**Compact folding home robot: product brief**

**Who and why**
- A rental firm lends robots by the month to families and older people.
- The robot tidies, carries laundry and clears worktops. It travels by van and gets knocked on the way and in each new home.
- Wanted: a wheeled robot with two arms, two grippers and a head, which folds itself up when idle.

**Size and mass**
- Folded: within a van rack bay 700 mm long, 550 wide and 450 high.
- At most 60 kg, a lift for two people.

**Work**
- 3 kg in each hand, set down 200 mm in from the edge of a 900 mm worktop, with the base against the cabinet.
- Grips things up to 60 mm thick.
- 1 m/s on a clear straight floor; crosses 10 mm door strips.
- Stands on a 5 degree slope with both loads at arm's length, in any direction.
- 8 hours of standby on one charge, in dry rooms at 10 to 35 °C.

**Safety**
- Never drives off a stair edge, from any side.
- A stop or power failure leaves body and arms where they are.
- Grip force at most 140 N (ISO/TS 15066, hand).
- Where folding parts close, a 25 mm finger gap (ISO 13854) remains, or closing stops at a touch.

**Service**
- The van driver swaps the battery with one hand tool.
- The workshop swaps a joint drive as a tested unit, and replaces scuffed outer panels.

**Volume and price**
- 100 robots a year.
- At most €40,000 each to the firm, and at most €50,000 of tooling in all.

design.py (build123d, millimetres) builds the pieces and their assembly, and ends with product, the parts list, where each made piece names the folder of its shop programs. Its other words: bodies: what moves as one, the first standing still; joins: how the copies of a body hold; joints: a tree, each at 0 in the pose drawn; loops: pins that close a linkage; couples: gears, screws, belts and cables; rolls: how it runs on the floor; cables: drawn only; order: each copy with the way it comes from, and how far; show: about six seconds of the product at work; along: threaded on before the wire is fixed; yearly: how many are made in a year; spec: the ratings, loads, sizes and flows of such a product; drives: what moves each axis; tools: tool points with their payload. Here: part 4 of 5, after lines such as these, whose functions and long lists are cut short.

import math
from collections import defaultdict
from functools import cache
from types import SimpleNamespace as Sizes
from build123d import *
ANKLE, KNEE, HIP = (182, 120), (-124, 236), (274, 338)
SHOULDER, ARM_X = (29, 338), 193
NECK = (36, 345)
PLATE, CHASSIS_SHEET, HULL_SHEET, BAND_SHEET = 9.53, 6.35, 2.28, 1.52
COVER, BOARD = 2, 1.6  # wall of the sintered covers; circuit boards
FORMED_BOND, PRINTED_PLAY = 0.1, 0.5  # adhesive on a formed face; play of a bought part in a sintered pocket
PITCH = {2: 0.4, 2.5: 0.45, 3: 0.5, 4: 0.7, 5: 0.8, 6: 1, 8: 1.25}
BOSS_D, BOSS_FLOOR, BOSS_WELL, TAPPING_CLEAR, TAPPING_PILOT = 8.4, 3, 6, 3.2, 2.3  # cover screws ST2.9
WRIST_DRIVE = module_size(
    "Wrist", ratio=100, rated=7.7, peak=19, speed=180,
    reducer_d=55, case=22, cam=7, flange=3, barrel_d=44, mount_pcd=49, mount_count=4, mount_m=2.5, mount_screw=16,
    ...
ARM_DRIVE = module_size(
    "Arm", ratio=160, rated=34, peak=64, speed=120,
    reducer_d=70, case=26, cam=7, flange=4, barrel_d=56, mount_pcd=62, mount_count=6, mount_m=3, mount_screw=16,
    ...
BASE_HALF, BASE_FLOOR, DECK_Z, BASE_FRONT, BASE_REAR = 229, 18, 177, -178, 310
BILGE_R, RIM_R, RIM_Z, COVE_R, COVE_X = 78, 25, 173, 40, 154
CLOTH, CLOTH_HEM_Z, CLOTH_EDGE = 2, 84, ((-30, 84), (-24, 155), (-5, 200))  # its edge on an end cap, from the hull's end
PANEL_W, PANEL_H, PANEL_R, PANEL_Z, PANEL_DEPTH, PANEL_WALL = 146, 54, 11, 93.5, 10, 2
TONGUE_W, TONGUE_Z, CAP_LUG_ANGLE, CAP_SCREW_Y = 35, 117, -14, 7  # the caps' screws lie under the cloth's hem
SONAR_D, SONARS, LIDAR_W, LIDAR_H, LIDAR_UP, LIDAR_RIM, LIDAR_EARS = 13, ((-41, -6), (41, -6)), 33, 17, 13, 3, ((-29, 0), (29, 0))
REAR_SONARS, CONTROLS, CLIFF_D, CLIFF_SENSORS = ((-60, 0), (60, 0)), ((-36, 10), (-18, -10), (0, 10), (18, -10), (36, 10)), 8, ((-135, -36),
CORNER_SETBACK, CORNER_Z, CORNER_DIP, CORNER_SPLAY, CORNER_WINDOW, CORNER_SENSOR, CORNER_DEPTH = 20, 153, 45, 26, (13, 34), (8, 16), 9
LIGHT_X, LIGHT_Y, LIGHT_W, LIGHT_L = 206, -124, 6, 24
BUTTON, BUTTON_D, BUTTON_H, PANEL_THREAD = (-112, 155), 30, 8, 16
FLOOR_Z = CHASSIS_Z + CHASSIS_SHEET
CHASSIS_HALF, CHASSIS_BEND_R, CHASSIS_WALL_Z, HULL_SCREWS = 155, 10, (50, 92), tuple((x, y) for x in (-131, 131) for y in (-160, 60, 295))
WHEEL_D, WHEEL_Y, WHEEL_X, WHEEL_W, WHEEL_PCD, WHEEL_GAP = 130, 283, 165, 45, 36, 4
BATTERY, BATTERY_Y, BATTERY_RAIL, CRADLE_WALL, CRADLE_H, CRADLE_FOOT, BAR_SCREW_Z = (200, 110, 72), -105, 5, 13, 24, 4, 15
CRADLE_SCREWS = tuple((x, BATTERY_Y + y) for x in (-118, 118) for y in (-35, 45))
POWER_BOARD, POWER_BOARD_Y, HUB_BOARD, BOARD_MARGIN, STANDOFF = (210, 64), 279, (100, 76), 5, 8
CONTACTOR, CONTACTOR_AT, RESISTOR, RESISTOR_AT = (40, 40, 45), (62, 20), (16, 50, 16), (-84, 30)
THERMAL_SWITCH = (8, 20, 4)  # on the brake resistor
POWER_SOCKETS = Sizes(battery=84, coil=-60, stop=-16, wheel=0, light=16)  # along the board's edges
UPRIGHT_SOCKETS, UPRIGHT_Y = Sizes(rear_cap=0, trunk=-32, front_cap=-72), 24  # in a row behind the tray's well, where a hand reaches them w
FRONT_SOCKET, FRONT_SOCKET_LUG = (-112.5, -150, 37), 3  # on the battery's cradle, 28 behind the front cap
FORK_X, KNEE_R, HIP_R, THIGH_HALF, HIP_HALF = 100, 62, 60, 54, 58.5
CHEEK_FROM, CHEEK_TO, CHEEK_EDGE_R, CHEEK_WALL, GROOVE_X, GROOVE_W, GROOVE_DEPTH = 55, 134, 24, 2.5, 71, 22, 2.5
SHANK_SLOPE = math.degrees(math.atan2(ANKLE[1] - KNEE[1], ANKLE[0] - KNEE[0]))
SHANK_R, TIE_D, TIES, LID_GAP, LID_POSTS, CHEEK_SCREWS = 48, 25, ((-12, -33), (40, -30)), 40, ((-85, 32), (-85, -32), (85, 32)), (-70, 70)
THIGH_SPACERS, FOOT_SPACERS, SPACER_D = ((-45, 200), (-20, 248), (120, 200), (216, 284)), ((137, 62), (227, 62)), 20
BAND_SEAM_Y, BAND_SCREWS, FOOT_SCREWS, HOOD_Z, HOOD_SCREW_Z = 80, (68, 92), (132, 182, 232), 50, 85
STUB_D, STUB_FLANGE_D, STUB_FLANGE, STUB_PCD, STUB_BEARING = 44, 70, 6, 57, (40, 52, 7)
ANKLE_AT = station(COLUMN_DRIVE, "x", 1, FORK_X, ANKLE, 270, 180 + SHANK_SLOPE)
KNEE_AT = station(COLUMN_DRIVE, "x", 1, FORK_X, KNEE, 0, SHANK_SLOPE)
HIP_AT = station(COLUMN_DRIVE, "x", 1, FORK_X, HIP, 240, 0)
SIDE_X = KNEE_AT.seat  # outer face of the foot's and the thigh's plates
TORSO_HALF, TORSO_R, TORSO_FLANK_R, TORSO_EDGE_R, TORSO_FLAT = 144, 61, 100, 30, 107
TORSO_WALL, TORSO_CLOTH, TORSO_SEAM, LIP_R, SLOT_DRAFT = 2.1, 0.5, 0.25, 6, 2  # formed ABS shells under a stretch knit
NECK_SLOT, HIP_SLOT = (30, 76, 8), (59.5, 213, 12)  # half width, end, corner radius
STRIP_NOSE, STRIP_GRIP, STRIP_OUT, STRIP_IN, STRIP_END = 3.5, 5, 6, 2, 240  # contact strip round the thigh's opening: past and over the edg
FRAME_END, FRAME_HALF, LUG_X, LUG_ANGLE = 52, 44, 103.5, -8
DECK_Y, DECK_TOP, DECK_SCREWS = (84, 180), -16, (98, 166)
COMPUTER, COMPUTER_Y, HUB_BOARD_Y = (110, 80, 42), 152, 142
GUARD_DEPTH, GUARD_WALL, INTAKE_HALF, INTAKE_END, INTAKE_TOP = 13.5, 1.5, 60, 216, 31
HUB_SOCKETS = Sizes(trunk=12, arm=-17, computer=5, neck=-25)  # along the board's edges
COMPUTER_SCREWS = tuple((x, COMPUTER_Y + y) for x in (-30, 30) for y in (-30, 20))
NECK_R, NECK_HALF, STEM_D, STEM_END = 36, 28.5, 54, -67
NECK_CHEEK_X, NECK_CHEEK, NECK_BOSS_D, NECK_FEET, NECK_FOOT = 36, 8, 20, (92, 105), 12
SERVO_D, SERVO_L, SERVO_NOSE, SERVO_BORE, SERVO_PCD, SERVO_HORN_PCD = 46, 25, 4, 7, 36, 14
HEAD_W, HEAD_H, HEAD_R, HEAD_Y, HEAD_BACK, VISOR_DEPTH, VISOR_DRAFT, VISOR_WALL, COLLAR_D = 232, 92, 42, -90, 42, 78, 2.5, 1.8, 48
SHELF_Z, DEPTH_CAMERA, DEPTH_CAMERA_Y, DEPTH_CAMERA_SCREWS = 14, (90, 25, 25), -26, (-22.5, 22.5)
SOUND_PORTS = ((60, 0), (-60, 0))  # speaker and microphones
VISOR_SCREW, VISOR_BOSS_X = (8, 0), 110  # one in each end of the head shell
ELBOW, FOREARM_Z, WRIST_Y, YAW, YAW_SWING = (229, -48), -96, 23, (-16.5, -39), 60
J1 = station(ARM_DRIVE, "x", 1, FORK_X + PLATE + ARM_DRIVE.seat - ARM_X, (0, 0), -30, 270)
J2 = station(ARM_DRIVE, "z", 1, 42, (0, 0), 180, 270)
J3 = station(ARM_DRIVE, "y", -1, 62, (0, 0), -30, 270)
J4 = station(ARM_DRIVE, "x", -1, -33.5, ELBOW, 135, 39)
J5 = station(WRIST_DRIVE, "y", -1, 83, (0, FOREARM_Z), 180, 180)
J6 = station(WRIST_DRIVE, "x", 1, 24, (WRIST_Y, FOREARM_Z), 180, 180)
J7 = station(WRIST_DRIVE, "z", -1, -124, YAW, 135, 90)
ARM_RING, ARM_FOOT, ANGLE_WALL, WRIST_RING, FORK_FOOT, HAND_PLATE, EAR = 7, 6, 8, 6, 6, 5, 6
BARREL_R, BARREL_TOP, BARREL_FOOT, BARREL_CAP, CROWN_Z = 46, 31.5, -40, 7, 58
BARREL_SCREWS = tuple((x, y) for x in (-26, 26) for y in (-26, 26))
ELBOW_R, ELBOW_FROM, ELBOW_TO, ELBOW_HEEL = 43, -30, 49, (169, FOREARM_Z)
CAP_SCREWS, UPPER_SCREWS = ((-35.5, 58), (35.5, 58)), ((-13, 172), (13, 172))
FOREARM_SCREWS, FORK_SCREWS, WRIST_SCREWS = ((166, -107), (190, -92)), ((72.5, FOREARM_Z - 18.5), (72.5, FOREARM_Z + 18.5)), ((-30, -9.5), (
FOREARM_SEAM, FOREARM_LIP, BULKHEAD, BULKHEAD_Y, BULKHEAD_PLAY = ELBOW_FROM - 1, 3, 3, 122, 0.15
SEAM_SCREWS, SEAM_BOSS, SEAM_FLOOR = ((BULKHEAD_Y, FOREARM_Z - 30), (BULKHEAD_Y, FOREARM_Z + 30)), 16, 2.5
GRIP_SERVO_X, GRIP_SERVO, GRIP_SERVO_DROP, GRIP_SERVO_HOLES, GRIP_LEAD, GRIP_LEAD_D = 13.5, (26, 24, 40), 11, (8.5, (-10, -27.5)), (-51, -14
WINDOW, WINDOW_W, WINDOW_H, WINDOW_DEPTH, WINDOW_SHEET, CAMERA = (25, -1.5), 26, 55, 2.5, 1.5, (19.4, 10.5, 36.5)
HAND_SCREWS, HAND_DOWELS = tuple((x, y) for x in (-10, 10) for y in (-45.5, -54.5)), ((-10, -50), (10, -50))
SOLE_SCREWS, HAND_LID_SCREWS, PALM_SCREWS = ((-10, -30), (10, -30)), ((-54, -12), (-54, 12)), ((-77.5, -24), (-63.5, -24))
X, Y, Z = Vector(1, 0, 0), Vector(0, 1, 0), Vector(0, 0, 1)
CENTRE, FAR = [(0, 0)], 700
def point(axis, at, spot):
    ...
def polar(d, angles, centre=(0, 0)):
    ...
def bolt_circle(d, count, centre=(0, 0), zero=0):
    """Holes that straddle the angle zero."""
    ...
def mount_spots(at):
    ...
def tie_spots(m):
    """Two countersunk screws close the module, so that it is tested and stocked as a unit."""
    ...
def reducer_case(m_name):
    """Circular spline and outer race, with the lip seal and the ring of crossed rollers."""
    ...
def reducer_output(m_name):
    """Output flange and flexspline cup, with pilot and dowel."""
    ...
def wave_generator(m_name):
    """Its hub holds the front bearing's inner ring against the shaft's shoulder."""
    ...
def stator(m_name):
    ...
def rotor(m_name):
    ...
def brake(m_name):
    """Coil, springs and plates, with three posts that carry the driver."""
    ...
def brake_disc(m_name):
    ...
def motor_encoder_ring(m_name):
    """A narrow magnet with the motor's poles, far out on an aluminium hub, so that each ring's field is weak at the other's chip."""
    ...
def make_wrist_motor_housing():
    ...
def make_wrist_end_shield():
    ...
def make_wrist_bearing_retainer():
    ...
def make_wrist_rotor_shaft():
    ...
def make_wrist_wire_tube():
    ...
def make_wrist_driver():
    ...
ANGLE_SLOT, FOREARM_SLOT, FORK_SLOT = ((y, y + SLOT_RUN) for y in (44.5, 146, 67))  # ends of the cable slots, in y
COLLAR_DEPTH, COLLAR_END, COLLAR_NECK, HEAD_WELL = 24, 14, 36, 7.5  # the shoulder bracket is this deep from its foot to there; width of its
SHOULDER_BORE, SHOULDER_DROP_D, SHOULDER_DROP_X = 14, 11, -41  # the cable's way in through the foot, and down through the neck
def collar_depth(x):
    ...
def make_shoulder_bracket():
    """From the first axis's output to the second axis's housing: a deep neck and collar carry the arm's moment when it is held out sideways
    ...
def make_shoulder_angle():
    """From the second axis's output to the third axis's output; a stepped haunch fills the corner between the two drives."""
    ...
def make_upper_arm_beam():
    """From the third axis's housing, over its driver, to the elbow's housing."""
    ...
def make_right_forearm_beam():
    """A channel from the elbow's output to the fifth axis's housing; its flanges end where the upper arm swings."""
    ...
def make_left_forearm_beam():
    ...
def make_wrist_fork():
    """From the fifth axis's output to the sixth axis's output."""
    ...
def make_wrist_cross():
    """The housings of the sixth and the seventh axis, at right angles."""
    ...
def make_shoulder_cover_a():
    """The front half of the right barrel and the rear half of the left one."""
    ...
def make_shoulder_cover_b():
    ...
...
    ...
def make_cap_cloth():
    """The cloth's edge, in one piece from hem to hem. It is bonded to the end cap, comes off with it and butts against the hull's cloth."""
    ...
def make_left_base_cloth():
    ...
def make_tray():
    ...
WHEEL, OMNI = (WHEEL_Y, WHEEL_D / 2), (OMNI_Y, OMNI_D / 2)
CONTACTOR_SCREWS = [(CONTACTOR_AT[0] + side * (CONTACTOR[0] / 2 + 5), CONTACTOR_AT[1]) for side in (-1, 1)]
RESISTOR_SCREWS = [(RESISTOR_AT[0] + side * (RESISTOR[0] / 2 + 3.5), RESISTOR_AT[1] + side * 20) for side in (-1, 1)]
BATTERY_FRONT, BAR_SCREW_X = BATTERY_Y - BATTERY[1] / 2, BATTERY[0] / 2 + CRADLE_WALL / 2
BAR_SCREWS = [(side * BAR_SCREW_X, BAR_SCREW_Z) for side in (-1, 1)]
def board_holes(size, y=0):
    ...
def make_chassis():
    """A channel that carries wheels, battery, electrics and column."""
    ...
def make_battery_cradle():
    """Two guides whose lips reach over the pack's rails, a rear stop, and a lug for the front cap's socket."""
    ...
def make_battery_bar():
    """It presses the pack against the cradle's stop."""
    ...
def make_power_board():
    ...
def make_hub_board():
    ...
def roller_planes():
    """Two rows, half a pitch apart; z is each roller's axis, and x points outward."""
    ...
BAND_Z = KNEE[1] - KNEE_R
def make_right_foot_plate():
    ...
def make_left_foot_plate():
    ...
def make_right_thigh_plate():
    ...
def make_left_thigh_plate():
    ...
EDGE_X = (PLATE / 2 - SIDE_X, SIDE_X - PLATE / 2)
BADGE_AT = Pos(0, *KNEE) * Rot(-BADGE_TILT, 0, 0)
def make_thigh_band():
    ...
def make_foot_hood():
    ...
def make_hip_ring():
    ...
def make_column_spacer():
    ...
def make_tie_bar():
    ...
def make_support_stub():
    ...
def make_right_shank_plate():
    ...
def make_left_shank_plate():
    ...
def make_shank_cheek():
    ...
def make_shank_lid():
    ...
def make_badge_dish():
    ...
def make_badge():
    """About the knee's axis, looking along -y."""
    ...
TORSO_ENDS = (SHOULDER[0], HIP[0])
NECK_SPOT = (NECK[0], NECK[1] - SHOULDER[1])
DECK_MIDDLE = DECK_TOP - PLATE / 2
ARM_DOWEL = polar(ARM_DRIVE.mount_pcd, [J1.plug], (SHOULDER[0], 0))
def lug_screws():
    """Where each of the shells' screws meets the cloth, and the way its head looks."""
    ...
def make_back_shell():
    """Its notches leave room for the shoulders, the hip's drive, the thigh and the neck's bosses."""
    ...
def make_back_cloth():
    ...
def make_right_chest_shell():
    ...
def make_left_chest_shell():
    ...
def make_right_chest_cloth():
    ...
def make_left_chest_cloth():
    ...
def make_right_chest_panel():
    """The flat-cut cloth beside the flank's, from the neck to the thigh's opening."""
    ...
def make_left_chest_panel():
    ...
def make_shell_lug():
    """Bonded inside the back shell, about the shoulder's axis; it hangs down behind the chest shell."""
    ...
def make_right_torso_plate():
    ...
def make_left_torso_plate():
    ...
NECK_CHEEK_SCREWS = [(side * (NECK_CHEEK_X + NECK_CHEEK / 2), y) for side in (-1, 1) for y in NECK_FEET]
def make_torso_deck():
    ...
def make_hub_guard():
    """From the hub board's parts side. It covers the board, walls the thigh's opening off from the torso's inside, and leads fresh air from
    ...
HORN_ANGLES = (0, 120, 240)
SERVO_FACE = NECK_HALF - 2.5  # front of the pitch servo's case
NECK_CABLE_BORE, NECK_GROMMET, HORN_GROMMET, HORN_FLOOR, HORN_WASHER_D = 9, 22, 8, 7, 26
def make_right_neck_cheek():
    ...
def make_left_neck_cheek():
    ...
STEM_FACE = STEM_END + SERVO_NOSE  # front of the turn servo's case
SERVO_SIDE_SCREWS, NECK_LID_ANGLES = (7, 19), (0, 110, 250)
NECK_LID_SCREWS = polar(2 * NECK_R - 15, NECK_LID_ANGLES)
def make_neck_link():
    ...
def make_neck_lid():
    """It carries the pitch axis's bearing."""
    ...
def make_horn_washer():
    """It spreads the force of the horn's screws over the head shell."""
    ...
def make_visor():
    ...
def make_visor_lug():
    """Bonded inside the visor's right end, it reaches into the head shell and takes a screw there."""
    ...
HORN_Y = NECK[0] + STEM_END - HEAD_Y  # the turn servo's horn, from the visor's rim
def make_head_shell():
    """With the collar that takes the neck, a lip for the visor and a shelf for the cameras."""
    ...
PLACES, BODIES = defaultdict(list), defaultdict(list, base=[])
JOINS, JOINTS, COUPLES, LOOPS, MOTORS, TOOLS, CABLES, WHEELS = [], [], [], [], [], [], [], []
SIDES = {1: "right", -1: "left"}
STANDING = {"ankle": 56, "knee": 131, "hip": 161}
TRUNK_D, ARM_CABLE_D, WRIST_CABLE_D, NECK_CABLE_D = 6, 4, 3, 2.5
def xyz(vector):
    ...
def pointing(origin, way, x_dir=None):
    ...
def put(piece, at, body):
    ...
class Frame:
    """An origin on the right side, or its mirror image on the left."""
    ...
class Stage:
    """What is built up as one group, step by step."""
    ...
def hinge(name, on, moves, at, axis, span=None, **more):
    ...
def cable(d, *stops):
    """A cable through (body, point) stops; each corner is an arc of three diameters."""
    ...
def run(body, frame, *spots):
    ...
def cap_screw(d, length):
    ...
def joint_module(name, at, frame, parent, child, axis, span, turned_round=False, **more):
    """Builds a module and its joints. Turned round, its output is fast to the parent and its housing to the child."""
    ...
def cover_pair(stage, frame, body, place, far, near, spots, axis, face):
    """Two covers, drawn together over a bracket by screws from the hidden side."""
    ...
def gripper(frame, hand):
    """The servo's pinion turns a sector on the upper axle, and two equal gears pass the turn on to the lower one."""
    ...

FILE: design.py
def arm(side):
    name, frame = SIDES[side], Frame((ARM_X, *SHOULDER), side)
    own, across, hand_frame = name.title(), frame.way(X), frame.moved(*YAW, FOREARM_Z)
    shoulder, cap, upper, fore, fork, wrist, hand = (f"{name} {link}" for link in ("shoulder", "shoulder cap", "upper arm", "forearm", "fork", "wrist", "hand"))
    opened, straight = ({**STANDING, name + " elbow": bend} for bend in (90, 180))
    j1 = joint_module(name + " shoulder pitch", J1, frame, "torso", shoulder, X, (-178, 178), after=straight)
    j2 = joint_module(name + " shoulder roll", J2, frame, shoulder, cap, -Z, (0, 145), after=straight)
    j3 = joint_module(name + " arm turn", J3, frame, cap, upper, Y, (-178, 178), turned_round=True, after={**straight, name + " shoulder roll": 45})
    j4 = joint_module(name + " elbow", J4, frame, upper, fore, X, (0, 180), after=STANDING)
    j5 = joint_module(name + " forearm turn", J5, frame, fore, fork, Y, (-178, 178), after=opened)
    j6 = joint_module(name + " wrist pitch", J6, frame, fork, wrist, X, (-90, 90), turned_round=True, after=opened)
    j7 = joint_module(name + " wrist yaw", J7, frame, wrist, hand, Z, (-YAW_SWING, YAW_SWING), after=opened)

    def line_slot(bench, bracket, body, spot, way, piece="Slot grommet"):
        JOINS.append([bench.add(piece, pointing(frame.at(spot), frame.way(way), Y), body, frame.way(way), 20), bracket, "glue"])

    wrist_stage = Stage(wrist)
    wrist_stage.add("Wrist cross", frame.place("z", FOREARM_Z), wrist)
    j6.seat_in(wrist_stage, WRIST_RING)
    j7.seat_in(wrist_stage, WRIST_RING)
    cover_pair(wrist_stage, frame, wrist, frame.place(), f"{own} wrist top", f"{own} wrist bottom", WRIST_SCREWS, "z", J7.seat)
    plate = wrist_stage.add("Hand plate", hand_frame.place(), hand, -Z)
    j7.screw_output(wrist_stage, HAND_PLATE)
    JOINS.extend([wrist_stage.add("Dowel", Pos(spot), hand, -Z), plate, "glue"] for spot in hand_frame.spots("z", SOLE_Z, HAND_DOWELS))
    wrist_stage.mount(gripper(hand_frame, hand), Z)
    wrist_stage.fasten(cap_screw(3, 10), hand_frame.spots("z", SOLE_Z, HAND_SCREWS), hand, -Z)
    wrist_stage.add("Hand sole", hand_frame.place(), hand, -Z)
    wrist_stage.fasten("Button screw M3x8", hand_frame.spots("z", SOLE_Z - BOSS_FLOOR, SOLE_SCREWS), hand, -Z)

    fore_stage = Stage(fore)
    beam = fore_stage.add(f"{own} forearm beam", frame.place(), fore)
    line_slot(fore_stage, beam, fore, (J4.face - ARM_FOOT, FOREARM_SLOT[0], FOREARM_Z), -X)
    j5.seat_in(fore_stage, WRIST_RING)
    prong = fore_stage.add("Wrist fork", frame.place("z", FOREARM_Z), fork, -Y)
    line_slot(fore_stage, prong, fork, (J6.face + FORK_FOOT, FORK_SLOT[0], FOREARM_Z), X)
    j5.screw_output(fore_stage, FORK_FOOT, prong)
    fore_stage.mount(wrist_stage, -across)
    j6.screw_output(fore_stage, FORK_FOOT, prong)
    cover_pair(fore_stage, frame, fork, frame.place("z", FOREARM_Z), "Fork cheek", "Fork nose", FORK_SCREWS, "x", J6.face)

    upper_stage = Stage(upper)
    upper_stage.add("Upper arm beam", frame.place(), upper)
    j3.seat_in(upper_stage, ARM_RING)
    j4.seat_in(upper_stage, ARM_RING)
    angle = upper_stage.add("Shoulder angle", frame.place(), cap, -Y)
    line_slot(upper_stage, angle, cap, (0, ANGLE_SLOT[0], J2.face + ANGLE_WALL), Z, "Long slot grommet")
    j3.screw_output(upper_stage, ANGLE_WALL, angle, 16)
    cover_pair(upper_stage, frame, upper, frame.place(), f"{own} upper arm top", f"{own} upper arm bottom", UPPER_SCREWS, "z", -EAR / 2)

    stage = Stage(name + " arm")
    bracket = stage.add("Shoulder bracket", frame.place("y"), shoulder)
    JOINS.append([stage.add("Shoulder grommet", pointing(frame.at(J1.face + J1.drive.pilot + 0.5, 0, 0), -across), shoulder, -across, 20), bracket, "glue"])
    JOINS.append([stage.add("Drop grommet", pointing(frame.at(SHOULDER_DROP_X, 0, J2.seat - COLLAR_DEPTH), -Z), shoulder, -Z, 20), bracket, "glue"])
    stage.mount(j1.stage, -across)
    j1.screw_output(stage, ARM_FOOT)
    stage.mount(j2.stage, Z, 150)
    for depth, length in ((COLLAR_DEPTH, 35), (ARM_RING, 16)):
        stage.fasten(cap_screw(3, length), frame.spots("z", J2.seat - depth, [spot for spot in mount_spots(J2) if collar_depth(spot[0]) == depth]), shoulder, -Z, 250)
    stage.add("Shoulder cover A", frame.place("y"), shoulder, -side * Y)
    stage.add("Shoulder cover B", frame.place("y"), shoulder, side * Y)
    stage.add("Shoulder end cap", frame.place(), shoulder, -Z)
    for spots, length in ((BARREL_SCREWS[:2], 40), (BARREL_SCREWS[2:], 55)):
        stage.fasten(cap_screw(3, length), frame.spots("z", BARREL_FOOT - BARREL_CAP / 2, spots), shoulder, -Z)
    stage.mount(upper_stage, Z)
    j2.screw_output(stage, ANGLE_WALL, angle, 16)
    cover_pair(stage, frame, cap, frame.place(), f"{own} shoulder cap", f"{own} shoulder belly", CAP_SCREWS, "z", -EAR / 2)
    stage.mount(fore_stage, -across, 300)
    j4.screw_output(stage, ARM_FOOT, beam)
    cover_pair(stage, frame, fore, frame.place(), f"{own} forearm shell", f"{own} forearm lid", FOREARM_SCREWS, "x", J4.face - ARM_FOOT)
    stage.fasten("Cover screw", frame.spots("x", FOREARM_SEAM - SEAM_FLOOR, SEAM_SCREWS), fore, -across)

    cheek_x, fork_x, fork_y, under = J4.face - ARM_FOOT - 2.5, J6.face + 11, J5.face - 10.5, HAND_AT.face - 5
    forearm_plug, wrist_plug, bend = j5.outer_plug(), j7.outer_plug(11.2), 3 * ARM_CABLE_D + 0.6
    cable(ARM_CABLE_D, *j1.inner_plug, *run(shoulder, frame, (-ARM_DRIVE.board_d / 2 - bend, 0, 0)), j2.outer_plug(bend), j2.outer_plug())
    cable(ARM_CABLE_D, *j2.inner_plug, *run(cap, frame, (0, 0, 53.7), (0, 49.5, 53.7), (0, 49.5, 0)), *j3.inner_plug[::-1])
    cable(ARM_CABLE_D, j3.outer_plug(), j3.outer_plug(bend + 0.5), *run(upper, frame, (35, 192, -15)), j4.outer_plug())
    cable(WRIST_CABLE_D, *j4.inner_plug, *run(fore, frame, (cheek_x, *ELBOW), (cheek_x, *ELBOW_HEEL)), j5.outer_plug(-cheek_x - WRIST_DRIVE.board_d / 2), forearm_plug)
    cable(WRIST_CABLE_D, *j5.inner_plug, *run(fork, frame, (0, fork_y, FOREARM_Z), (fork_x, fork_y, FOREARM_Z), (fork_x, *J6.centre)), *j6.inner_plug[::-1])
    cable(WRIST_CABLE_D, j6.outer_plug(), j6.outer_plug(17.4), wrist_plug, j7.outer_plug())
    cable(WRIST_CABLE_D, *j7.inner_plug, *run(hand, hand_frame, (0, 0, under), (0, GRIP_LEAD[0], under), (0, *GRIP_LEAD), (GRIP_SERVO_X + 8, *GRIP_LEAD)))
    return stage, j1


def neck():
    frame, head_frame = Frame((0, *NECK)), Frame((0, HEAD_Y, NECK[1]))
    stage, pitch_at, turn_at = Stage("neck"), pointing(frame.at(SERVO_FACE, 0, 0), X, -Y), pointing(frame.at(0, STEM_FACE, 0), -Y, -Z)
    stage.add("Neck link", frame.place(), "neck")
    pitch = stage.take([put("Neck servo", pitch_at, "neck"), put("Neck servo horn", pitch_at, "torso")], -X)
    stage.fasten("Button screw M3x6", frame.spots("x", NECK_HALF - 0.8, polar(SERVO_PCD, HORN_ANGLES)), "neck", X)
    swivel = stage.take([put("Neck servo", turn_at, "neck"), put("Neck servo horn", turn_at, "head")], -Y)
    stage.fasten("Button screw M3x6", frame.spots("z", 2 - STEM_D / 2, [(0, STEM_FACE + y) for y in SERVO_SIDE_SCREWS]), "neck", -Z)
    seated = pointing(frame.at(-NECK_HALF, 0, 0), X, Y)
    stage.add("Neck lid", seated, "neck", -X)
    stage.fasten("Neck lid screw", frame.spots("x", -NECK_HALF, NECK_LID_SCREWS), "neck", -X)
    stage.take([put("Neck bearing outer ring", seated, "neck"), put("Neck bearing inner ring", seated, "torso")], -X)
    cheek = stage.add("Left neck cheek", frame.place(), "torso", -X)
    JOINS.append([stage.add("Neck grommet", pointing(frame.at(-NECK_CHEEK_X - NECK_CHEEK, 0, 0), -X), "torso", -X), cheek, "glue"])
    stage.add("Right neck cheek", frame.place(), "torso", X)
    stage.fasten(cap_screw(2.5, 20), frame.spots("x", NECK_CHEEK_X + NECK_CHEEK, polar(SERVO_HORN_PCD, HORN_ANGLES)), "torso", X)
    hinge("neck pitch", "torso", "neck", frame.origin, -X, (-45, 90), after=STANDING)
    hinge("neck turn", "neck", "head", frame.origin, Y, (-120, 120), after=STANDING)
    MOTORS.extend({"joint": joint, "by": by, "rated": 2, "peak": 4, "speed": 180} for joint, by in (("neck pitch", pitch), ("neck turn", swivel)))
    front = COMPUTER_Y - COMPUTER[1] / 2 - NECK[0]
    socket, low = HUB_BOARD_Y - HUB_BOARD[1] / 2 - NECK[0], HUB_LEVEL - NECK_SPOT[1]
    cable(NECK_CABLE_D, *run("torso", frame, (HUB_SOCKETS.neck, socket, low), (HUB_SOCKETS.neck, socket - 15, low), (-53, 35, low), (-53, 22, 1.4), (-53, 0, 1.4)), *run("neck", frame, (-14, 0, 1.4), (SERVO_FACE - SERVO_L, 0, 9)))
    cable(NECK_CABLE_D, *run("neck", frame, (12, -SERVO_D / 2, 0), (12, STEM_FACE + SERVO_L, 0)))
    cable(NECK_CABLE_D, *run("torso", frame, (-52, front, -1.4), (-53, 0, -1.4)), *run("neck", frame, (-1, 0, -1.4)), *run("head", head_frame, (0, DEPTH_CAMERA_Y + DEPTH_CAMERA[1] / 2, 0)))
    return stage


def head(stage):
    frame = Frame((0, HEAD_Y, NECK[1]))
    shell = stage.add("Head shell", frame.place(), "head", -Y)
    stage.add("Horn washer", pointing(frame.at(0, HORN_Y - HORN_FLOOR, 0), -Y, Z), "head", -Y)
    stage.fasten(cap_screw(2.5, 16), frame.spots("y", HORN_Y - HORN_FLOOR - BAND_SHEET, polar(SERVO_HORN_PCD, [a + 90 for a in HORN_ANGLES])), "head", -Y)
    JOINS.append([stage.add("Horn grommet", pointing(frame.at(0, HORN_Y - HORN_FLOOR - BAND_SHEET, 0), -Y), "head", -Y), shell, "glue"])
    stage.add("Depth camera", Pos(frame.at(0, DEPTH_CAMERA_Y, SHELF_Z)), "head", -Y)
    stage.fasten("Button screw M3x8", frame.spots("z", SHELF_Z + 3, [(x, DEPTH_CAMERA_Y) for x in DEPTH_CAMERA_SCREWS]), "head", Z)
    JOINS.append([stage.add("Small depth camera", Pos(frame.at(0, -44, SHELF_Z + 3 + CAMERA[0] / 2)) * Rot(0, 90, 0), "head", Z), shell, "glue"])
    for piece, (x, _) in zip(("Speaker", "Microphone array"), SOUND_PORTS):
        JOINS.append([stage.add(piece, pointing(frame.at(x, HEAD_BACK - 4, 0), -Y), "head", -Y), shell, "glue"])
        for z in (-1.5, 1.5):
            cable(1.5, *run("head", frame, (math.copysign(DEPTH_CAMERA[0] / 2, x), DEPTH_CAMERA_Y, z), (x, DEPTH_CAMERA_Y, z), (x, HEAD_BACK - 9, z)))
    visor = Stage("visor")
    dome = visor.add("Visor", frame.place(), "head")
    JOINS.extend([visor.add("Visor lug", Frame(frame.origin, side).place("z"), "head", Y), dome, "glue"] for side in SIDES)
    stage.mount(visor, -Y)
    for side in SIDES:
        stage.fasten("Short cover screw", frame.spots("x", side * (VISOR_BOSS_X + BOSS_FLOOR), [VISOR_SCREW]), "head", side * X)
    above = SHELF_Z + 6
    cable(NECK_CABLE_D, *run("head", frame, (-DEPTH_CAMERA[0] / 2, DEPTH_CAMERA_Y, 6), (-55, DEPTH_CAMERA_Y, 6), (-55, -39, above), (-CAMERA[2] / 2, -39, above)))


def mount_board(stage, piece, size, body, y, floor, way):
    """On standoffs; it returns the places of their screws."""
    stage.fasten("Board standoff", [(*spot, floor) for spot in board_holes(size, y)], body, way)
    stage.add(piece, pointing((0, y, floor + way.Z * STANDOFF), way, X), body, way)
    return [Vector(*spot, floor + way.Z * (STANDOFF + BOARD)) for spot in board_holes(size, y)]


def support_bearing(stage, at, outer_body, inner_body):
    seated = pointing(at, -X)
    stage.take([put("Support bearing outer ring", seated, outer_body), put("Support bearing inner ring", seated, inner_body)], X)


def boxed_link(name, modules, centres, spacers):
    """Foot or thigh: two plates on spacers, with drives on the right and stubs on the left."""
    stage, world = Stage(name), Frame()
    plates = {1: stage.add(f"Right {name} plate", Location(), BODY_OF[name])}
    for module in modules:
        module.seat_in(stage, PLATE)
    stage.take([put("Column spacer", pointing((PLATE - SIDE_X, *spot), X), BODY_OF[name]) for spot in spacers], -X, 250)
    plates[-1] = stage.add(f"Left {name} plate", Location(), BODY_OF[name], -X)
    for side in SIDES:
        stage.fasten("Countersunk screw M6x20", world.spots("x", side * SIDE_X, spacers), BODY_OF[name], side * X)
    for centre in centres:
        stage.add("Support stub", pointing((-SIDE_X, *centre), -X, Y), BODY_OF[name], -X)
        stage.fasten(cap_screw(5, 12), world.spots("x", -SIDE_X - STUB_FLANGE, bolt_circle(STUB_PCD, 4, centre)), BODY_OF[name], -X)
    return stage, plates


BODY_OF = {"foot": "base", "thigh": "thigh"}
SHANK_AT = Pos(0, (ANKLE[0] + KNEE[0]) / 2, (ANKLE[1] + KNEE[1]) / 2) * Rot(SHANK_SLOPE, 0, 0)


def on_shank(x, spots):
    return [(SHANK_AT * Pos(x, *spot)).position for spot in spots]


def column():
    world = Frame()
    ankle = joint_module("ankle", ANKLE_AT, world, "base", "shank", -X, (0, 75))
    knee = joint_module("knee", KNEE_AT, world, "shank", "thigh", X, (0, 145), turned_round=True)
    hip = joint_module("hip", HIP_AT, world, "thigh", "torso", -X, (0, 165))
    foot, _ = boxed_link("foot", [ankle], [ANKLE], FOOT_SPACERS)
    foot.add("Foot hood", Location(), "base", Z)
    foot.fasten("Button screw M3x8", [(x, ANKLE[0] + KNEE_R, HOOD_SCREW_Z) for x in EDGE_X], "base", Y)
    thigh, plates = boxed_link("thigh", [knee, hip], [KNEE, HIP], THIGH_SPACERS)
    cover = thigh.add("Thigh band", Location(), "thigh", -X, 250)
    thigh.fasten("Button screw M3x8", [(x, y, BAND_Z) for x in EDGE_X for y in BAND_SCREWS], "thigh", -Z)
    for side in SIDES:
        JOINS.append([thigh.add("Hip ring", pointing((side * SIDE_X, *HIP), side * X), "thigh", side * X), plates[side], "glue"])
    badge, ahead = Stage("badge"), Plane(BADGE_AT).y_dir * -1
    dish, octagon = badge.add("Badge dish", BADGE_AT, "thigh"), badge.add("Badge", BADGE_AT, "thigh", ahead)
    JOINS.extend([[dish, octagon, "glue"], [octagon, cover, "glue"]])
    thigh.mount(badge, ahead)

    stage, left, shank = Stage("column"), Stage("left shank"), {}
    for side, bench in ((1, stage), (-1, left)):
        shank[side] = bench.add(f"{SIDES[side].title()} shank plate", SHANK_AT, "shank")
        bench.fasten("Lid standoff", on_shank(side * FORK_X, LID_POSTS), "shank", -side * X)
        bench.add("Shank lid", SHANK_AT * Pos(side * (FORK_X - LID_GAP) - BAND_SHEET * (side > 0), 0, 0), "shank", -side * X)
        bench.fasten("Button screw M3x6", on_shank(side * (FORK_X - LID_GAP - BAND_SHEET), LID_POSTS), "shank", -side * X)
    support_bearing(left, (-FORK_X, *ANKLE), "shank", "base")
    support_bearing(left, (-FORK_X, *KNEE), "shank", "thigh")
    stage.take([put("Tie bar", pointing(spot, X), "shank") for spot in on_shank(-FORK_X, TIES)], -X, 250)
    for link, module in ((thigh, knee), (foot, ankle)):
        stage.mount(link, -X, 300)
        module.screw_output(stage, PLATE, shank[1])
    stage.mount(left, -X)
    below = Plane(SHANK_AT).z_dir * -1
    for side in SIDES:
        stage.fasten(cap_screw(8, 25), on_shank(side * (FORK_X + PLATE), TIES), "shank", side * X)
        stage.add("Shank cheek", SHANK_AT * Rot(0, 0, 90 - 90 * side), "shank", side * X)
        stage.fasten("Button screw M4x10", on_shank(side * (FORK_X + PLATE / 2), [(y, -SHANK_R - CHEEK_WALL - 0.1) for y in CHEEK_SCREWS]), "shank", below)

    inside, outside, low = ankle.outer_plug()[1].X, FORK_X + 16, HUB_LEVEL + SHOULDER[1]
    socket, front = (UPRIGHT_SOCKETS.trunk, POWER_BOARD_Y + UPRIGHT_Y), POWER_BOARD_Y - POWER_BOARD[1] / 2
    cable(TRUNK_D, *run("base", world, (*socket, BOARD_LEVEL + 6), (*socket, 74), (inside - 6, front + 27, 74), (inside, front + 4, BOARD_LEVEL), (inside, ANKLE[0], BOARD_LEVEL)), ankle.outer_plug())
    cable(TRUNK_D, *ankle.inner_plug, *run("shank", world, (outside, *ANKLE), (outside, *KNEE)), *knee.inner_plug[::-1])
    cable(TRUNK_D, knee.outer_plug(), *run("thigh", world, (inside, 150, 225)), hip.outer_plug(45), hip.outer_plug())
    cable(TRUNK_D, *hip.inner_plug, *run("torso", world, (outside, *HIP), (outside, 220, HIP[1]), *[(x, HUB_BOARD_Y + HUB_SOCKETS.trunk, low) for x in (outside, HUB_BOARD[0] / 2)]))
    return stage, hip


BOARD_LEVEL, HUB_LEVEL = FLOOR_Z + STANDOFF + BOARD + 4.5, DECK_TOP - PLATE - STANDOFF - BOARD - 4.5


def torso(stage, hip):
    frame, edge = Frame((0, 0, SHOULDER[1])), HUB_BOARD[0] / 2
    at, underside = frame.place(), SHOULDER[1] + DECK_TOP - PLATE
    plates = {1: stage.add("Right torso plate", at, "torso", X)}
    hip.screw_output(stage, PLATE, plates[1])
    deck, left = Stage("deck"), Stage("left torso plate")
    deck.add("Torso deck", at, "torso")
    deck.add("Computer", at * Pos(0, 0, DECK_TOP), "torso", Z)
    deck.fasten(cap_screw(4, 16), [(*spot, underside) for spot in COMPUTER_SCREWS], "torso", -Z)
    posts = mount_board(deck, "Hub board", HUB_BOARD, "torso", HUB_BOARD_Y, underside, -Z)
    deck.add("Hub guard", Pos(0, HUB_BOARD_Y, posts[0].Z), "torso", -Z)
    deck.fasten(cap_screw(3, 20), [spot - GUARD_DEPTH * Z for spot in posts], "torso", -Z)
    stage.mount(deck, Z)
    plates[-1] = left.add("Left torso plate", at, "torso")
    support_bearing(left, (-FORK_X, *HIP), "torso", "thigh")
    stage.mount(left, -X)
    for side, name in SIDES.items():
        own, chest = Frame(frame.origin, side), Stage(name + " chest")
        stage.fasten(cap_screw(5, 20), frame.spots("x", side * (FORK_X + PLATE), [(y, DECK_MIDDLE) for y in DECK_SCREWS]), "torso", side * X)
        JOINS.append([stage.add("Dowel", pointing(own.spots("x", FORK_X + PLATE + 3, ARM_DOWEL)[0], -side * X), "torso", side * X), plates[side], "glue"])
        shell = chest.add(f"{name.title()} chest shell", at, "torso")
        JOINS.extend([shell, chest.add(f"{name.title()} chest {part}", at, "torso", -Z), "glue"] for part in ("cloth", "panel"))
        JOINS.append([chest.add(f"{name.title()} contact strip", at, "torso", own.way((-1, 1, 0)).normalized(), 30), shell, "glue"])
        stage.mount(chest, side * X, 250)
        lead_x, lead_z = HIP_SLOT[0] + STRIP_GRIP - 1.2, TORSO_WALL + STRIP_IN - TORSO_R
        cable(2, *run("torso", own, (lead_x, 170, lead_z), (lead_x, 170, lead_z + 7), (70, 134, lead_z + 7), (70, 134, -5), (COMPUTER[0] / 2, 134, -5)))
        limb, j1 = arm(side)
        stage.mount(limb, side * X, 300)
        stage.fasten(cap_screw(3, 20), j1.seat_screws(PLATE), "torso", -side * X, path=[xyz(-side * 70 * X), xyz(150 * Z)])  # with a long bit, before the neck stands in its way
        feed = j1.outer_plug(55)
        cable(ARM_CABLE_D, *run("torso", own, *[(x, HUB_BOARD_Y + HUB_SOCKETS.arm, HUB_LEVEL) for x in (edge, abs(feed[1].X))]), feed, j1.outer_plug())
        cable(1.2, *run("torso", own, (COMPUTER[0] / 2, 120, 5), (abs(feed[1].X), 120, 5)), j1.outer_plug())  # the hand camera's coax joins the arm's sleeve
    stage.mount(neck(), Z)
    stage.fasten(cap_screw(4, 20), frame.spots("z", DECK_TOP + NECK_FOOT, NECK_CHEEK_SCREWS), "torso", Z)
    cable(5, *run("torso", frame, *[(-x, HUB_BOARD_Y + HUB_SOCKETS.computer, z) for x, z in ((edge, HUB_LEVEL), (74, HUB_LEVEL), (74, 0), (COMPUTER[0] / 2, 0))]))
    back = Stage("back")
    shell, cloth = back.add("Back shell", at, "torso"), back.add("Back cloth", at, "torso", Z)
    JOINS.append([cloth, shell, "glue"])
    JOINS.extend([back.add(seam, at, "torso", in_place="threaded"), cloth, "sew"] for seam in ("Neck stitching", "Right hip stitching", "Left hip stitching"))
    for side in SIDES:
        for y, turned in zip(TORSO_ENDS, (0, 180)):
            JOINS.append([back.add("Shell lug", at * Pos(side * LUG_X, y, 0) * Rot(0, 0, turned), "torso", (0, 0.7 - turned / 180 * 1.4, -0.7), 100), shell, "glue"])
    stage.mount(back, Z)
    for spot, way in lug_screws():
        stage.fasten("Button screw M3x16", [Frame(frame.origin, side).at(spot + way * TORSO_CLOTH) for side in SIDES], "torso", way, 250)


def to_power_board(x, along):
    """A lead's way back beside the tray's well, to a socket in the power board's short edge."""
    y = POWER_BOARD_Y + along
    return (x + 40, -10, 75), (x, 50, 60), (x, 100, BOARD_LEVEL), (x, y, BOARD_LEVEL), (POWER_BOARD[0] / 2, y, BOARD_LEVEL)

def base(stage):
    world, edge, front = Frame(), POWER_BOARD[0] / 2, POWER_BOARD_Y - POWER_BOARD[1] / 2
    stage.add("Chassis", Location(), "base")
    cradle = stage.add("Battery cradle", Pos(0, 0, FLOOR_Z), "base", Z)
    JOINS.extend([stage.add("Threaded insert", pointing((x, BATTERY_FRONT + 0.3, FLOOR_Z + z), -Y), "base", -Y), cradle, "press"] for x, z in BAR_SCREWS)
    stage.fasten("Button screw M4x10", world.spots("z", FLOOR_Z + CRADLE_FOOT, CRADLE_SCREWS), "base", Z)
    for piece, screws in (("Contactor", CONTACTOR_SCREWS), ("Brake resistor", RESISTOR_SCREWS)):
        case = stage.add(piece, Pos(0, 0, FLOOR_Z), "base", Z)
        stage.fasten("Button screw M3x8", world.spots("z", FLOOR_Z + 2.5, screws), "base", Z)
    JOINS.append([stage.add("Thermal switch", Pos(*RESISTOR_AT, FLOOR_Z + RESISTOR[2]), "base", Z), case, "glue"])
    stage.fasten("Button screw M3x6", mount_board(stage, "Power board", POWER_BOARD, "base", POWER_BOARD_Y, FLOOR_Z, Z), "base", Z)
    behind = CONTACTOR_AT[1] + CONTACTOR[1] / 2
    cable(6, *run("base", world, *[(CONTACTOR_AT[0], y, BOARD_LEVEL) for y in (behind, front)]))
    cable(3, *run("base", world, (CONTACTOR_AT[0] - CONTACTOR[0] / 2, behind - 5, BOARD_LEVEL), *[(POWER_SOCKETS.coil, y, BOARD_LEVEL) for y in (behind - 5, front)]))
    cable(3, *run("base", world, *[(RESISTOR_AT[0], y, BOARD_LEVEL - 3) for y in (RESISTOR_AT[1] + RESISTOR[1] / 2, front)]))
    x, y, z = *RESISTOR_AT, FLOOR_Z + RESISTOR[2] + THERMAL_SWITCH[2] / 2
    cable(2, *run("base", world, (x, y + THERMAL_SWITCH[1] / 2, z), (x, y + 35, z), (x, y + 70, BOARD_LEVEL), (x, front, BOARD_LEVEL)))
    hull = stage.add("Hull", Location(), "base", Y, 600)
    stage.fasten("Button screw M4x10", world.spots("z", BASE_FLOOR, HULL_SCREWS), "base", -Z)
    for side, name in SIDES.items():
        driven, idler = name + " wheel", name + " front wheel"
        at, front_at = (pointing((side * CHASSIS_HALF, *axle), side * X, -Z) for axle in (WHEEL, OMNI))
        motor = stage.take([put("Hub motor", at, "base"), put("Drive wheel", at, driven)], path=[xyz(side * 3.2 * X), xyz(150 * Y)])
        stage.fasten(cap_screw(5, 12), world.spots("x", side * (CHASSIS_HALF - CHASSIS_SHEET), bolt_circle(WHEEL_PCD, 4, WHEEL)), "base", -side * X, path=[xyz(-side * 20 * X), xyz(150 * Y)])
        hinge(driven, "base", driven, at.position, X)
        MOTORS.append({"joint": driven, "by": motor, "rated": 5, "peak": 13, "speed": 1000, "brake": True})
        omni = [put("Omni wheel axle", front_at, "base"), put("Omni wheel hub", front_at, idler)]
        hinge(idler, "base", idler, front_at.position, X)
        for k, roller in enumerate(roller_planes(), 1):
            placed = Plane(front_at * roller.location)
            omni.append(put("Omni wheel roller", placed.location, f"{name} roller {k}"))
            hinge(f"{name} roller {k}", idler, f"{name} roller {k}", placed.origin, placed.z_dir)
        stage.take(omni, path=[xyz(side * 3.2 * X), xyz(-150 * Y)])
        stage.fasten(cap_screw(5, 12), world.spots("x", side * (CHASSIS_HALF - CHASSIS_SHEET), bolt_circle(WHEEL_PCD, 4, OMNI)), "base", -side * X, path=[xyz(-side * 14 * X), xyz(-150 * Y)])
        WHEELS.extend([[driven, motor[1]], [idler, *omni[2:]]])
    (x, y, z), socket_x, row = (*FRONT_SOCKET[:2], FLOOR_Z + FRONT_SOCKET[2]), UPRIGHT_SOCKETS.front_cap, POWER_BOARD_Y + UPRIGHT_Y
    stage.add("Front cap socket", pointing((x, y, z), -Y), "base", -Y)
    stage.add("Panel nut", pointing((x, y + FRONT_SOCKET_LUG, z), Y, Z), "base", path=[xyz(30 * Y), [0, 0, 150]])
    cable(4, *run("base", world, (x, y + 30, z), (x, -30, z), (-106, 60, BOARD_LEVEL), (-106, 200, BOARD_LEVEL), (socket_x, 260, 66), (socket_x, row, 66), (socket_x, row, BOARD_LEVEL + 2)))
    for side, name in SIDES.items():
        own, wall = Frame(side=side), BASE_HALF - CLOTH
        JOINS.append([stage.add(f"{name.title()} base cloth", Location(), "base", Z, 250), hull, "glue"])
        JOINS.append([stage.add("Light bar", Pos(0, LIGHT_Y, 0) * own.place("y"), "base", Z), hull, "glue"])
        light_lead, light_y = [(LIGHT_X, -70, 170), *to_power_board(140, POWER_SOCKETS.light)], POWER_BOARD_Y + POWER_SOCKETS.light
        for at, lead in zip(corner_planes(side), (light_lead, [(150, 270, 140), (125, light_y, BOARD_LEVEL), (edge, light_y, BOARD_LEVEL)])):
            corner, eye = Stage(f"{name} corner {at.origin.Y:.0f}"), at.location * CORNER_SIGHT.offset(-CORNER_DEPTH - CORNER_SENSOR[1]).location
            aim, sight = corner.add("Corner seat", at.location, "base"), Plane(eye).z_dir
            JOINS.extend([[corner.add("Corner cliff sensor", eye, "base", -sight, 30), aim, "glue"], [aim, hull, "glue"]])
            stage.steps.append({"group": corner.name, "steps": corner.steps})
            stage.take(["@" + corner.name], path=[xyz(-side * 100 * X), [0, 0, 150]])
            cable(2, *run("base", world, eye.position, eye.position - 12 * sight), *run("base", own, *lead))
        stage.add("Stop button", pointing(own.at(wall, *BUTTON), side * X), "base", side * X)
        stage.add("Panel nut", pointing(own.at(wall - HULL_SHEET, *BUTTON), -side * X), "base", path=[xyz(-side * 100 * X), [0, 0, 150]])
        cable(4, *run("base", own, *[(x, POWER_BOARD_Y + POWER_SOCKETS.wheel, z) for x, z in ((CHASSIS_HALF - 3, WHEEL[1]), (132, WHEEL[1]), (119, BOARD_LEVEL), (edge, BOARD_LEVEL))]))
        cable(3, *run("base", own, (wall - 30, *BUTTON), (175, *BUTTON), *to_power_board(134, POWER_SOCKETS.stop)))
        cable(3, *run("base", own, (LIGHT_X, LIGHT_Y, RIM_Z + RIM_R - CLOTH), (LIGHT_X, LIGHT_Y, 178), *light_lead))
    JOINS.append([stage.add("Tray", Location(), "base", Z, 250), hull, "glue"])


def base_ends(stage):
    """Each cap comes off with two screws from the sides and one plug: the battery lies behind the front cap, the power board behind the rear one."""
    world, front, loom = Frame(), POWER_BOARD_Y - POWER_BOARD[1] / 2, POWER_BOARD_Y + UPRIGHT_Y
    front_plug = [(FRONT_SOCKET[0], FRONT_SOCKET[1] - ahead, FLOOR_Z + FRONT_SOCKET[2]) for ahead in (40, 5)]
    stage.add("Battery", Pos(0, 0, FLOOR_Z), "base", -Y, 250)
    stage.add("Battery bar", Pos(0, BATTERY_FRONT, FLOOR_Z), "base", -Y)
    stage.fasten("Button screw M4x10", [(x, BATTERY_FRONT - HULL_SHEET, FLOOR_Z + z) for x, z in BAR_SCREWS], "base", -Y)
    ahead = BATTERY_FRONT - 22
    cable(6, *run("base", world, (80, BATTERY_FRONT, 75), (80, ahead, 75), (125, ahead, BOARD_LEVEL), (125, 20, BOARD_LEVEL), *[(POWER_SOCKETS.battery, y, BOARD_LEVEL) for y in (120, front)]))
    for at, piece, way, sonars in ((Pos(0, BASE_FRONT, 0), "Sensor bezel", -Y, SONARS), (Pos(0, BASE_REAR, 0) * Rot(0, 0, 180), "Socket panel", Y, REAR_SONARS)):
        end, recess = Stage(piece.lower()), at * PANEL.offset(-PANEL_DEPTH).location
        out, face = Plane(recess).z_dir, end.add(piece, at, "base")

        def behind(seat_at, depth, x=0):
            return (seat_at * Pos(x, 0, -depth)).position

        if piece == "Sensor bezel":
            eye = at * level((0, LIDAR_UP)).location
            end.add("Lidar", eye, "base", -way)
            end.fasten("Short cover screw", [behind(eye, 12.5, x) for x, _ in LIDAR_EARS], "base", -way)
            cable(4, *run("base", world, behind(eye, 26), behind(eye, 44), *front_plug))
        else:
            for spot, part in zip(CONTROLS, ("Main switch", "Reset button", "Release button", "Charging socket", "Wheel release knob")):
                seated = recess * Pos(*spot)
                end.add(part, seated, "base", out)
                end.add("Panel nut", seated * Pos(0, 0, -PANEL_WALL - 3), "base", -out)
                cable(3, *run("base", world, behind(seated, 30), behind(seated, 46), (-spot[0] / 6, loom, BOARD_LEVEL + 6)))
            for side in SIDES:
                cable(4, *run("base", world, behind(seated, 30, -2.5 * side), behind(seated, 62, -2.5 * side), *[(side * x, WHEEL_Y + 3, WHEEL[1]) for x in (120, CHASSIS_HALF - 3)]))
        for spot in sonars:
            JOINS.append([end.add("Ultrasonic sensor", at * level(spot).location, "base", -way), face, "glue"])
        cap = end.add("End cap", at, "base", out)
        JOINS.extend([[cap, face, "glue"], [end.add("Cap cloth", at, "base", Z), cap, "glue"]])
        for side, spot, cliff in zip((-1, 1), sonars, CLIFF_SENSORS):
            ear, floor = at * level(spot).location, at * cliff_plane(cliff).location
            JOINS.append([end.add("Cap tongue", at * Frame((0, 0, TONGUE_Z), side).place("z"), "base", -way), cap, "glue"])
            JOINS.append([end.add("Cliff sensor", floor, "base", path=[[0, 0, 3], xyz(-100 * way)]), cap, "glue"])
            lug, lug_at = Stage(f"{piece.lower()} lug {side}"), at * Plane(bilge_axis(side, 0), x_dir=bilge_way(side), z_dir=bilge_way(side).cross(Y)).location
            bonded = lug.add("Cap lug", lug_at, "base")
            insert_at = lug_at * pointing((BILGE_R - CLOTH - HULL_SHEET - 2 * FORMED_BOND, CAP_SCREW_Y, 0), X)
            JOINS.extend([[lug.add("Threaded insert", insert_at, "base", Plane(insert_at).z_dir), bonded, "press"], [bonded, cap, "glue"]])
            end.mount(lug, -way)
            feed = front_plug if piece == "Sensor bezel" else ((-side * 8, loom, 66), (-side * 8, loom, BOARD_LEVEL + 6))
            cable(2, *run("base", world, behind(ear, 16, -side * 3), behind(ear, 26, -side * 3), *feed))
            cable(2, *run("base", world, behind(ear, 16, side * 3), behind(ear, 26, side * 3), behind(floor, 30), behind(floor, 8)))
        stage.mount(end, way)
        for side in SIDES:
            head_at = Plane(at * pointing(bilge_axis(side, CAP_SCREW_Y) + bilge_way(side) * (BILGE_R - CLOTH), bilge_way(side)))
            stage.fasten("Button screw M4x10", [head_at.origin], "base", head_at.z_dir)


ROBOT = Stage("robot")
base(ROBOT)
COLUMN, HIP_MODULE = column()
ROBOT.mount(COLUMN, Z, 300)
ROBOT.fasten("Button screw M5x20", [(*spot, BASE_FLOOR) for spot in column_screws()], "base", -Z)
torso(ROBOT, HIP_MODULE)
head(ROBOT)
base_ends(ROBOT)

ALLOY, STRONG_ALLOY, SHEET_ALLOY, STEEL = "aluminium 6061-T6", "aluminium 7075-T6", "aluminium 5052-H32", "alloy steel 42CrMo4"
GEAR_STEEL = "case-hardening steel 16MnCr5"
SATIN, CLOTH_GREY, HAND_GREY, WRIST_GREY, DARK_GREY = "#c9c9ca paint", "#dadada fabric", "#8c8c8d paint", "#77777a paint", "#5a5a5c plastic"


def made(folder, material, finish):
    return {"folder": folder, "material": material, "finish": finish}


def bought(name, grams, material="steel", finish="steel", **more):
    return {"bought": name, "grams": grams, "material": material, "finish": finish, **more}


def tapped(d, spots, start, end, axis="z", male=False, pitch=None):
    return [{"male": male, "d": d, "pitch": pitch or PITCH[d], "from": xyz(point(axis, start, spot)), "to": xyz(point(axis, end, spot))} for spot in spots]


def case_threads(m):
    return tapped(m.mount_m, bolt_circle(m.mount_pcd, m.mount_count), -m.case, 10 - m.case) + tapped(m.tie_m, tie_spots(m), -m.case, 10 - m.case)


def output_threads(m):
    return tapped(m.output_m, bolt_circle(m.output_pcd, m.output_count), 0, 2 - 0.45 * m.case)


def standoff_threads(length):
    return tapped(3, CENTRE, 0, -4, male=True) + tapped(3, CENTRE, length, length - 6)


PANEL_STUD = tapped(PANEL_THREAD, CENTRE, 0, -12, male=True, pitch=1)
SERVO_THREADS = tapped(3, polar(SERVO_PCD, [a + 60 for a in HORN_ANGLES]), 0, -6) + tapped(3, [(0, -depth) for depth in SERVO_SIDE_SCREWS], SERVO_D / 2, SERVO_D / 2 - 6, "x")
WRIST_REDUCER = "hollow flat strain wave reducer 14, 100 to 1, with crossed roller bearing and lip seal"
WRIST_MOTOR, WRIST_BRAKE = "frameless torque motor 40 x 10, 20 poles, 48 V, 0.18 N m", "spring-applied brake 0.15 N m, 48 V"
ARM_REDUCER = "hollow flat strain wave reducer 20, 160 to 1, with crossed roller bearing and lip seal"
ARM_MOTOR, ARM_BRAKE = "frameless torque motor 50 x 14, 20 poles, 48 V, 0.42 N m", "spring-applied brake 0.35 N m, 48 V"
COLUMN_REDUCER = "hollow flat strain wave reducer 32, 160 to 1, with crossed roller bearing and lip seal"
COLUMN_MOTOR, COLUMN_BRAKE = "frameless torque motor 70 x 25, 20 poles, 48 V, 1.7 N m", "spring-applied brake 1.5 N m, 48 V"
HUB_MOTOR = "geared hub servo motor with 130 x 45 rubber tyre, encoder, CAN driver and spring brake of 4 N m with hand release, 48 V 150 W, 5 N m"
OMNI_WHEEL = "double omni wheel 125 x 43 with 16 rubber rollers, ball bearings and flanged axle, 40 kg"
NECK_SERVO = "hollow bus servo actuator 46 x 29, 24 V, 2 N m, 4 N m at stall"
GRIP_SERVO_NAME = "bus servo 40 x 24 x 26, output shaft with square 5 and end journal 4, 24 V, 1.5 N m, current limit fixed by a resistor at 1.2 N m"
CONTACT_STRIP = "pressure-sensitive safety edge, EPDM clip-on profile 8.5 x 10.6, 140 long with one corner, 8.2 kohm end resistor, 24 V"
SUPPORT_BEARING = "deep groove ball bearing 6808-2RS, 40 x 52 x 7"

if __name__ == "__main__":
    assembly = Compound(children=[
        *[at * make_chassis() for at in PLACES["Chassis"]],  # Chassis
        *[at * make_hull() for at in PLACES["Hull"]],  # Hull
        *[at * make_battery_cradle() for at in PLACES["Battery cradle"]],  # Battery cradle
        *[at * make_battery_bar() for at in PLACES["Battery bar"]],  # Battery bar
        *[at * make_end_cap() for at in PLACES["End cap"]],  # End cap
        *[at * make_tray() for at in PLACES["Tray"]],  # Tray
        *[at * make_right_base_cloth() for at in PLACES["Right base cloth"]],  # Right base cloth
        *[at * make_left_base_cloth() for at in PLACES["Left base cloth"]],  # Left base cloth
        *[at * make_cap_cloth() for at in PLACES["Cap cloth"]],  # Cap cloth
        *[at * make_corner_seat() for at in PLACES["Corner seat"]],  # Corner seat
        *[at * make_sensor_bezel() for at in PLACES["Sensor bezel"]],  # Sensor bezel
        *[at * make_socket_panel() for at in PLACES["Socket panel"]],  # Socket panel
        *[at * make_power_board() for at in PLACES["Power board"]],  # Power board
        *[at * make_hub_board() for at in PLACES["Hub board"]],  # Hub board
        *[at * make_right_foot_plate() for at in PLACES["Right foot plate"]],  # Right foot plate
        *[at * make_left_foot_plate() for at in PLACES["Left foot plate"]],  # Left foot plate
        *[at * make_right_thigh_plate() for at in PLACES["Right thigh plate"]],  # Right thigh plate
        *[at * make_left_thigh_plate() for at in PLACES["Left thigh plate"]],  # Left thigh plate
        *[at * make_right_shank_plate() for at in PLACES["Right shank plate"]],  # Right shank plate
        *[at * make_left_shank_plate() for at in PLACES["Left shank plate"]],  # Left shank plate
        *[at * make_column_spacer() for at in PLACES["Column spacer"]],  # Column spacer
        *[at * make_tie_bar() for at in PLACES["Tie bar"]],  # Tie bar
        *[at * make_support_stub() for at in PLACES["Support stub"]],  # Support stub
        *[at * make_foot_hood() for at in PLACES["Foot hood"]],  # Foot hood
        *[at * make_thigh_band() for at in PLACES["Thigh band"]],  # Thigh band
        *[at * make_shank_lid() for at in PLACES["Shank lid"]],  # Shank lid
        *[at * make_shank_cheek() for at in PLACES["Shank cheek"]],  # Shank cheek
        *[at * make_hip_ring() for at in PLACES["Hip ring"]],  # Hip ring
        *[at * make_badge() for at in PLACES["Badge"]],  # Badge
        *[at * make_badge_dish() for at in PLACES["Badge dish"]],  # Badge dish
        *[at * make_right_torso_plate() for at in PLACES["Right torso plate"]],  # Right torso plate
        *[at * make_left_torso_plate() for at in PLACES["Left torso plate"]],  # Left torso plate
        *[at * make_torso_deck() for at in PLACES["Torso deck"]],  # Torso deck
        *[at * make_right_neck_cheek() for at in PLACES["Right neck cheek"]],  # Right neck cheek
        *[at * make_left_neck_cheek() for at in PLACES["Left neck cheek"]],  # Left neck cheek
        *[at * make_back_shell() for at in PLACES["Back shell"]],  # Back shell
        *[at * make_right_chest_shell() for at in PLACES["Right chest shell"]],  # Right chest shell
        *[at * make_left_chest_shell() for at in PLACES["Left chest shell"]],  # Left chest shell
        *[at * make_back_cloth() for at in PLACES["Back cloth"]],  # Back cloth
        *[at * make_right_chest_cloth() for at in PLACES["Right chest cloth"]],  # Right chest cloth
        *[at * make_left_chest_cloth() for at in PLACES["Left chest cloth"]],  # Left chest cloth
        *[at * make_right_chest_panel() for at in PLACES["Right chest panel"]],  # Right chest panel
        *[at * make_left_chest_panel() for at in PLACES["Left chest panel"]],  # Left chest panel
        *[at * make_hub_guard() for at in PLACES["Hub guard"]],  # Hub guard
        *[at * make_shell_lug() for at in PLACES["Shell lug"]],  # Shell lug
        *[at * make_cap_tongue() for at in PLACES["Cap tongue"]],  # Cap tongue
        *[at * make_cap_lug() for at in PLACES["Cap lug"]],  # Cap lug
        *[at * make_neck_link() for at in PLACES["Neck link"]],  # Neck link
        *[at * make_neck_lid() for at in PLACES["Neck lid"]],  # Neck lid
        *[at * make_horn_washer() for at in PLACES["Horn washer"]],  # Horn washer
        *[at * make_head_shell() for at in PLACES["Head shell"]],  # Head shell
        *[at * make_visor() for at in PLACES["Visor"]],  # Visor
        *[at * make_visor_lug() for at in PLACES["Visor lug"]],  # Visor lug
        *[at * make_shoulder_bracket() for at in PLACES["Shoulder bracket"]],  # Shoulder bracket
        *[at * make_shoulder_angle() for at in PLACES["Shoulder angle"]],  # Shoulder angle
        *[at * make_upper_arm_beam() for at in PLACES["Upper arm beam"]],  # Upper arm beam
        *[at * make_right_forearm_beam() for at in PLACES["Right forearm beam"]],  # Right forearm beam
        *[at * make_left_forearm_beam() for at in PLACES["Left forearm beam"]],  # Left forearm beam
        *[at * make_wrist_fork() for at in PLACES["Wrist fork"]],  # Wrist fork
        *[at * make_wrist_cross() for at in PLACES["Wrist cross"]],  # Wrist cross
        *[at * make_hand_plate() for at in PLACES["Hand plate"]],  # Hand plate
        *[at * make_shoulder_cover_a() for at in PLACES["Shoulder cover A"]],  # Shoulder cover A
        *[at * make_shoulder_cover_b() for at in PLACES["Shoulder cover B"]],  # Shoulder cover B
        *[at * make_shoulder_end_cap() for at in PLACES["Shoulder end cap"]],  # Shoulder end cap
        *[at * make_right_shoulder_cap() for at in PLACES["Right shoulder cap"]],  # Right shoulder cap
        *[at * make_right_shoulder_belly() for at in PLACES["Right shoulder belly"]],  # Right shoulder belly
        *[at * make_left_shoulder_cap() for at in PLACES["Left shoulder cap"]],  # Left shoulder cap
        *[at * make_left_shoulder_belly() for at in PLACES["Left shoulder belly"]],  # Left shoulder belly
        *[at * make_right_upper_arm_top() for at in PLACES["Right upper arm top"]],  # Right upper arm top
        *[at * make_right_upper_arm_bottom() for at in PLACES["Right upper arm bottom"]],  # Right upper arm bottom
        *[at * make_left_upper_arm_top() for at in PLACES["Left upper arm top"]],  # Left upper arm top
        *[at * make_left_upper_arm_bottom() for at in PLACES["Left upper arm bottom"]],  # Left upper arm bottom
        *[at * make_right_forearm_shell() for at in PLACES["Right forearm shell"]],  # Right forearm shell
        *[at * make_right_forearm_lid() for at in PLACES["Right forearm lid"]],  # Right forearm lid
        *[at * make_left_forearm_shell() for at in PLACES["Left forearm shell"]],  # Left forearm shell
        *[at * make_left_forearm_lid() for at in PLACES["Left forearm lid"]],  # Left forearm lid
        *[at * make_fork_cheek() for at in PLACES["Fork cheek"]],  # Fork cheek
        *[at * make_fork_nose() for at in PLACES["Fork nose"]],  # Fork nose
        *[at * make_right_wrist_top() for at in PLACES["Right wrist top"]],  # Right wrist top
        *[at * make_right_wrist_bottom() for at in PLACES["Right wrist bottom"]],  # Right wrist bottom
        *[at * make_left_wrist_top() for at in PLACES["Left wrist top"]],  # Left wrist top
        *[at * make_left_wrist_bottom() for at in PLACES["Left wrist bottom"]],  # Left wrist bottom
        *[at * make_right_palm() for at in PLACES["Right palm"]],  # Right palm
        *[at * make_left_palm() for at in PLACES["Left palm"]],  # Left palm
        *[at * make_palm_lid() for at in PLACES["Palm lid"]],  # Palm lid
        *[at * make_hand_sole() for at in PLACES["Hand sole"]],  # Hand sole
        *[at * make_right_finger_frame() for at in PLACES["Right finger frame"]],  # Right finger frame
        *[at * make_left_finger_frame() for at in PLACES["Left finger frame"]],  # Left finger frame
        *[at * make_finger_crank() for at in PLACES["Finger crank"]],  # Finger crank
        *[at * make_knuckle() for at in PLACES["Knuckle"]],  # Knuckle
        *[at * make_finger() for at in PLACES["Finger"]],  # Finger
        *[at * make_finger_pad() for at in PLACES["Finger pad"]],  # Finger pad
        *[at * make_finger_gear() for at in PLACES["Finger gear"]],  # Finger gear
        *[at * make_finger_pinion() for at in PLACES["Finger pinion"]],  # Finger pinion
        *[at * make_finger_sector() for at in PLACES["Finger sector"]],  # Finger sector
        *[at * make_finger_axle() for at in PLACES["Finger axle"]],  # Finger axle
        *[at * make_camera_window() for at in PLACES["Camera window"]],  # Camera window
        *[at * make_wrist_motor_housing() for at in PLACES["Wrist motor housing"]],  # Wrist motor housing
        *[at * make_wrist_end_shield() for at in PLACES["Wrist end shield"]],  # Wrist end shield
        *[at * make_wrist_bearing_retainer() for at in PLACES["Wrist bearing retainer"]],  # Wrist bearing retainer
        *[at * make_wrist_rotor_shaft() for at in PLACES["Wrist rotor shaft"]],  # Wrist rotor shaft
        *[at * make_wrist_wire_tube() for at in PLACES["Wrist wire tube"]],  # Wrist wire tube
        *[at * make_wrist_driver() for at in PLACES["Wrist driver"]],  # Wrist driver
        *[at * reducer_case("Wrist") for at in PLACES["Wrist reducer case"]],  # Wrist reducer case
        *[at * reducer_output("Wrist") for at in PLACES["Wrist reducer output"]],  # Wrist reducer output
        *[at * wave_generator("Wrist") for at in PLACES["Wrist wave generator"]],  # Wrist wave generator
        *[at * stator("Wrist") for at in PLACES["Wrist stator"]],  # Wrist stator
        *[at * rotor("Wrist") for at in PLACES["Wrist rotor"]],  # Wrist rotor
        *[at * brake("Wrist") for at in PLACES["Wrist brake"]],  # Wrist brake
        *[at * brake_disc("Wrist") for at in PLACES["Wrist brake disc"]],  # Wrist brake disc
        *[at * motor_encoder_ring("Wrist") for at in PLACES["Wrist motor encoder ring"]],  # Wrist motor encoder ring
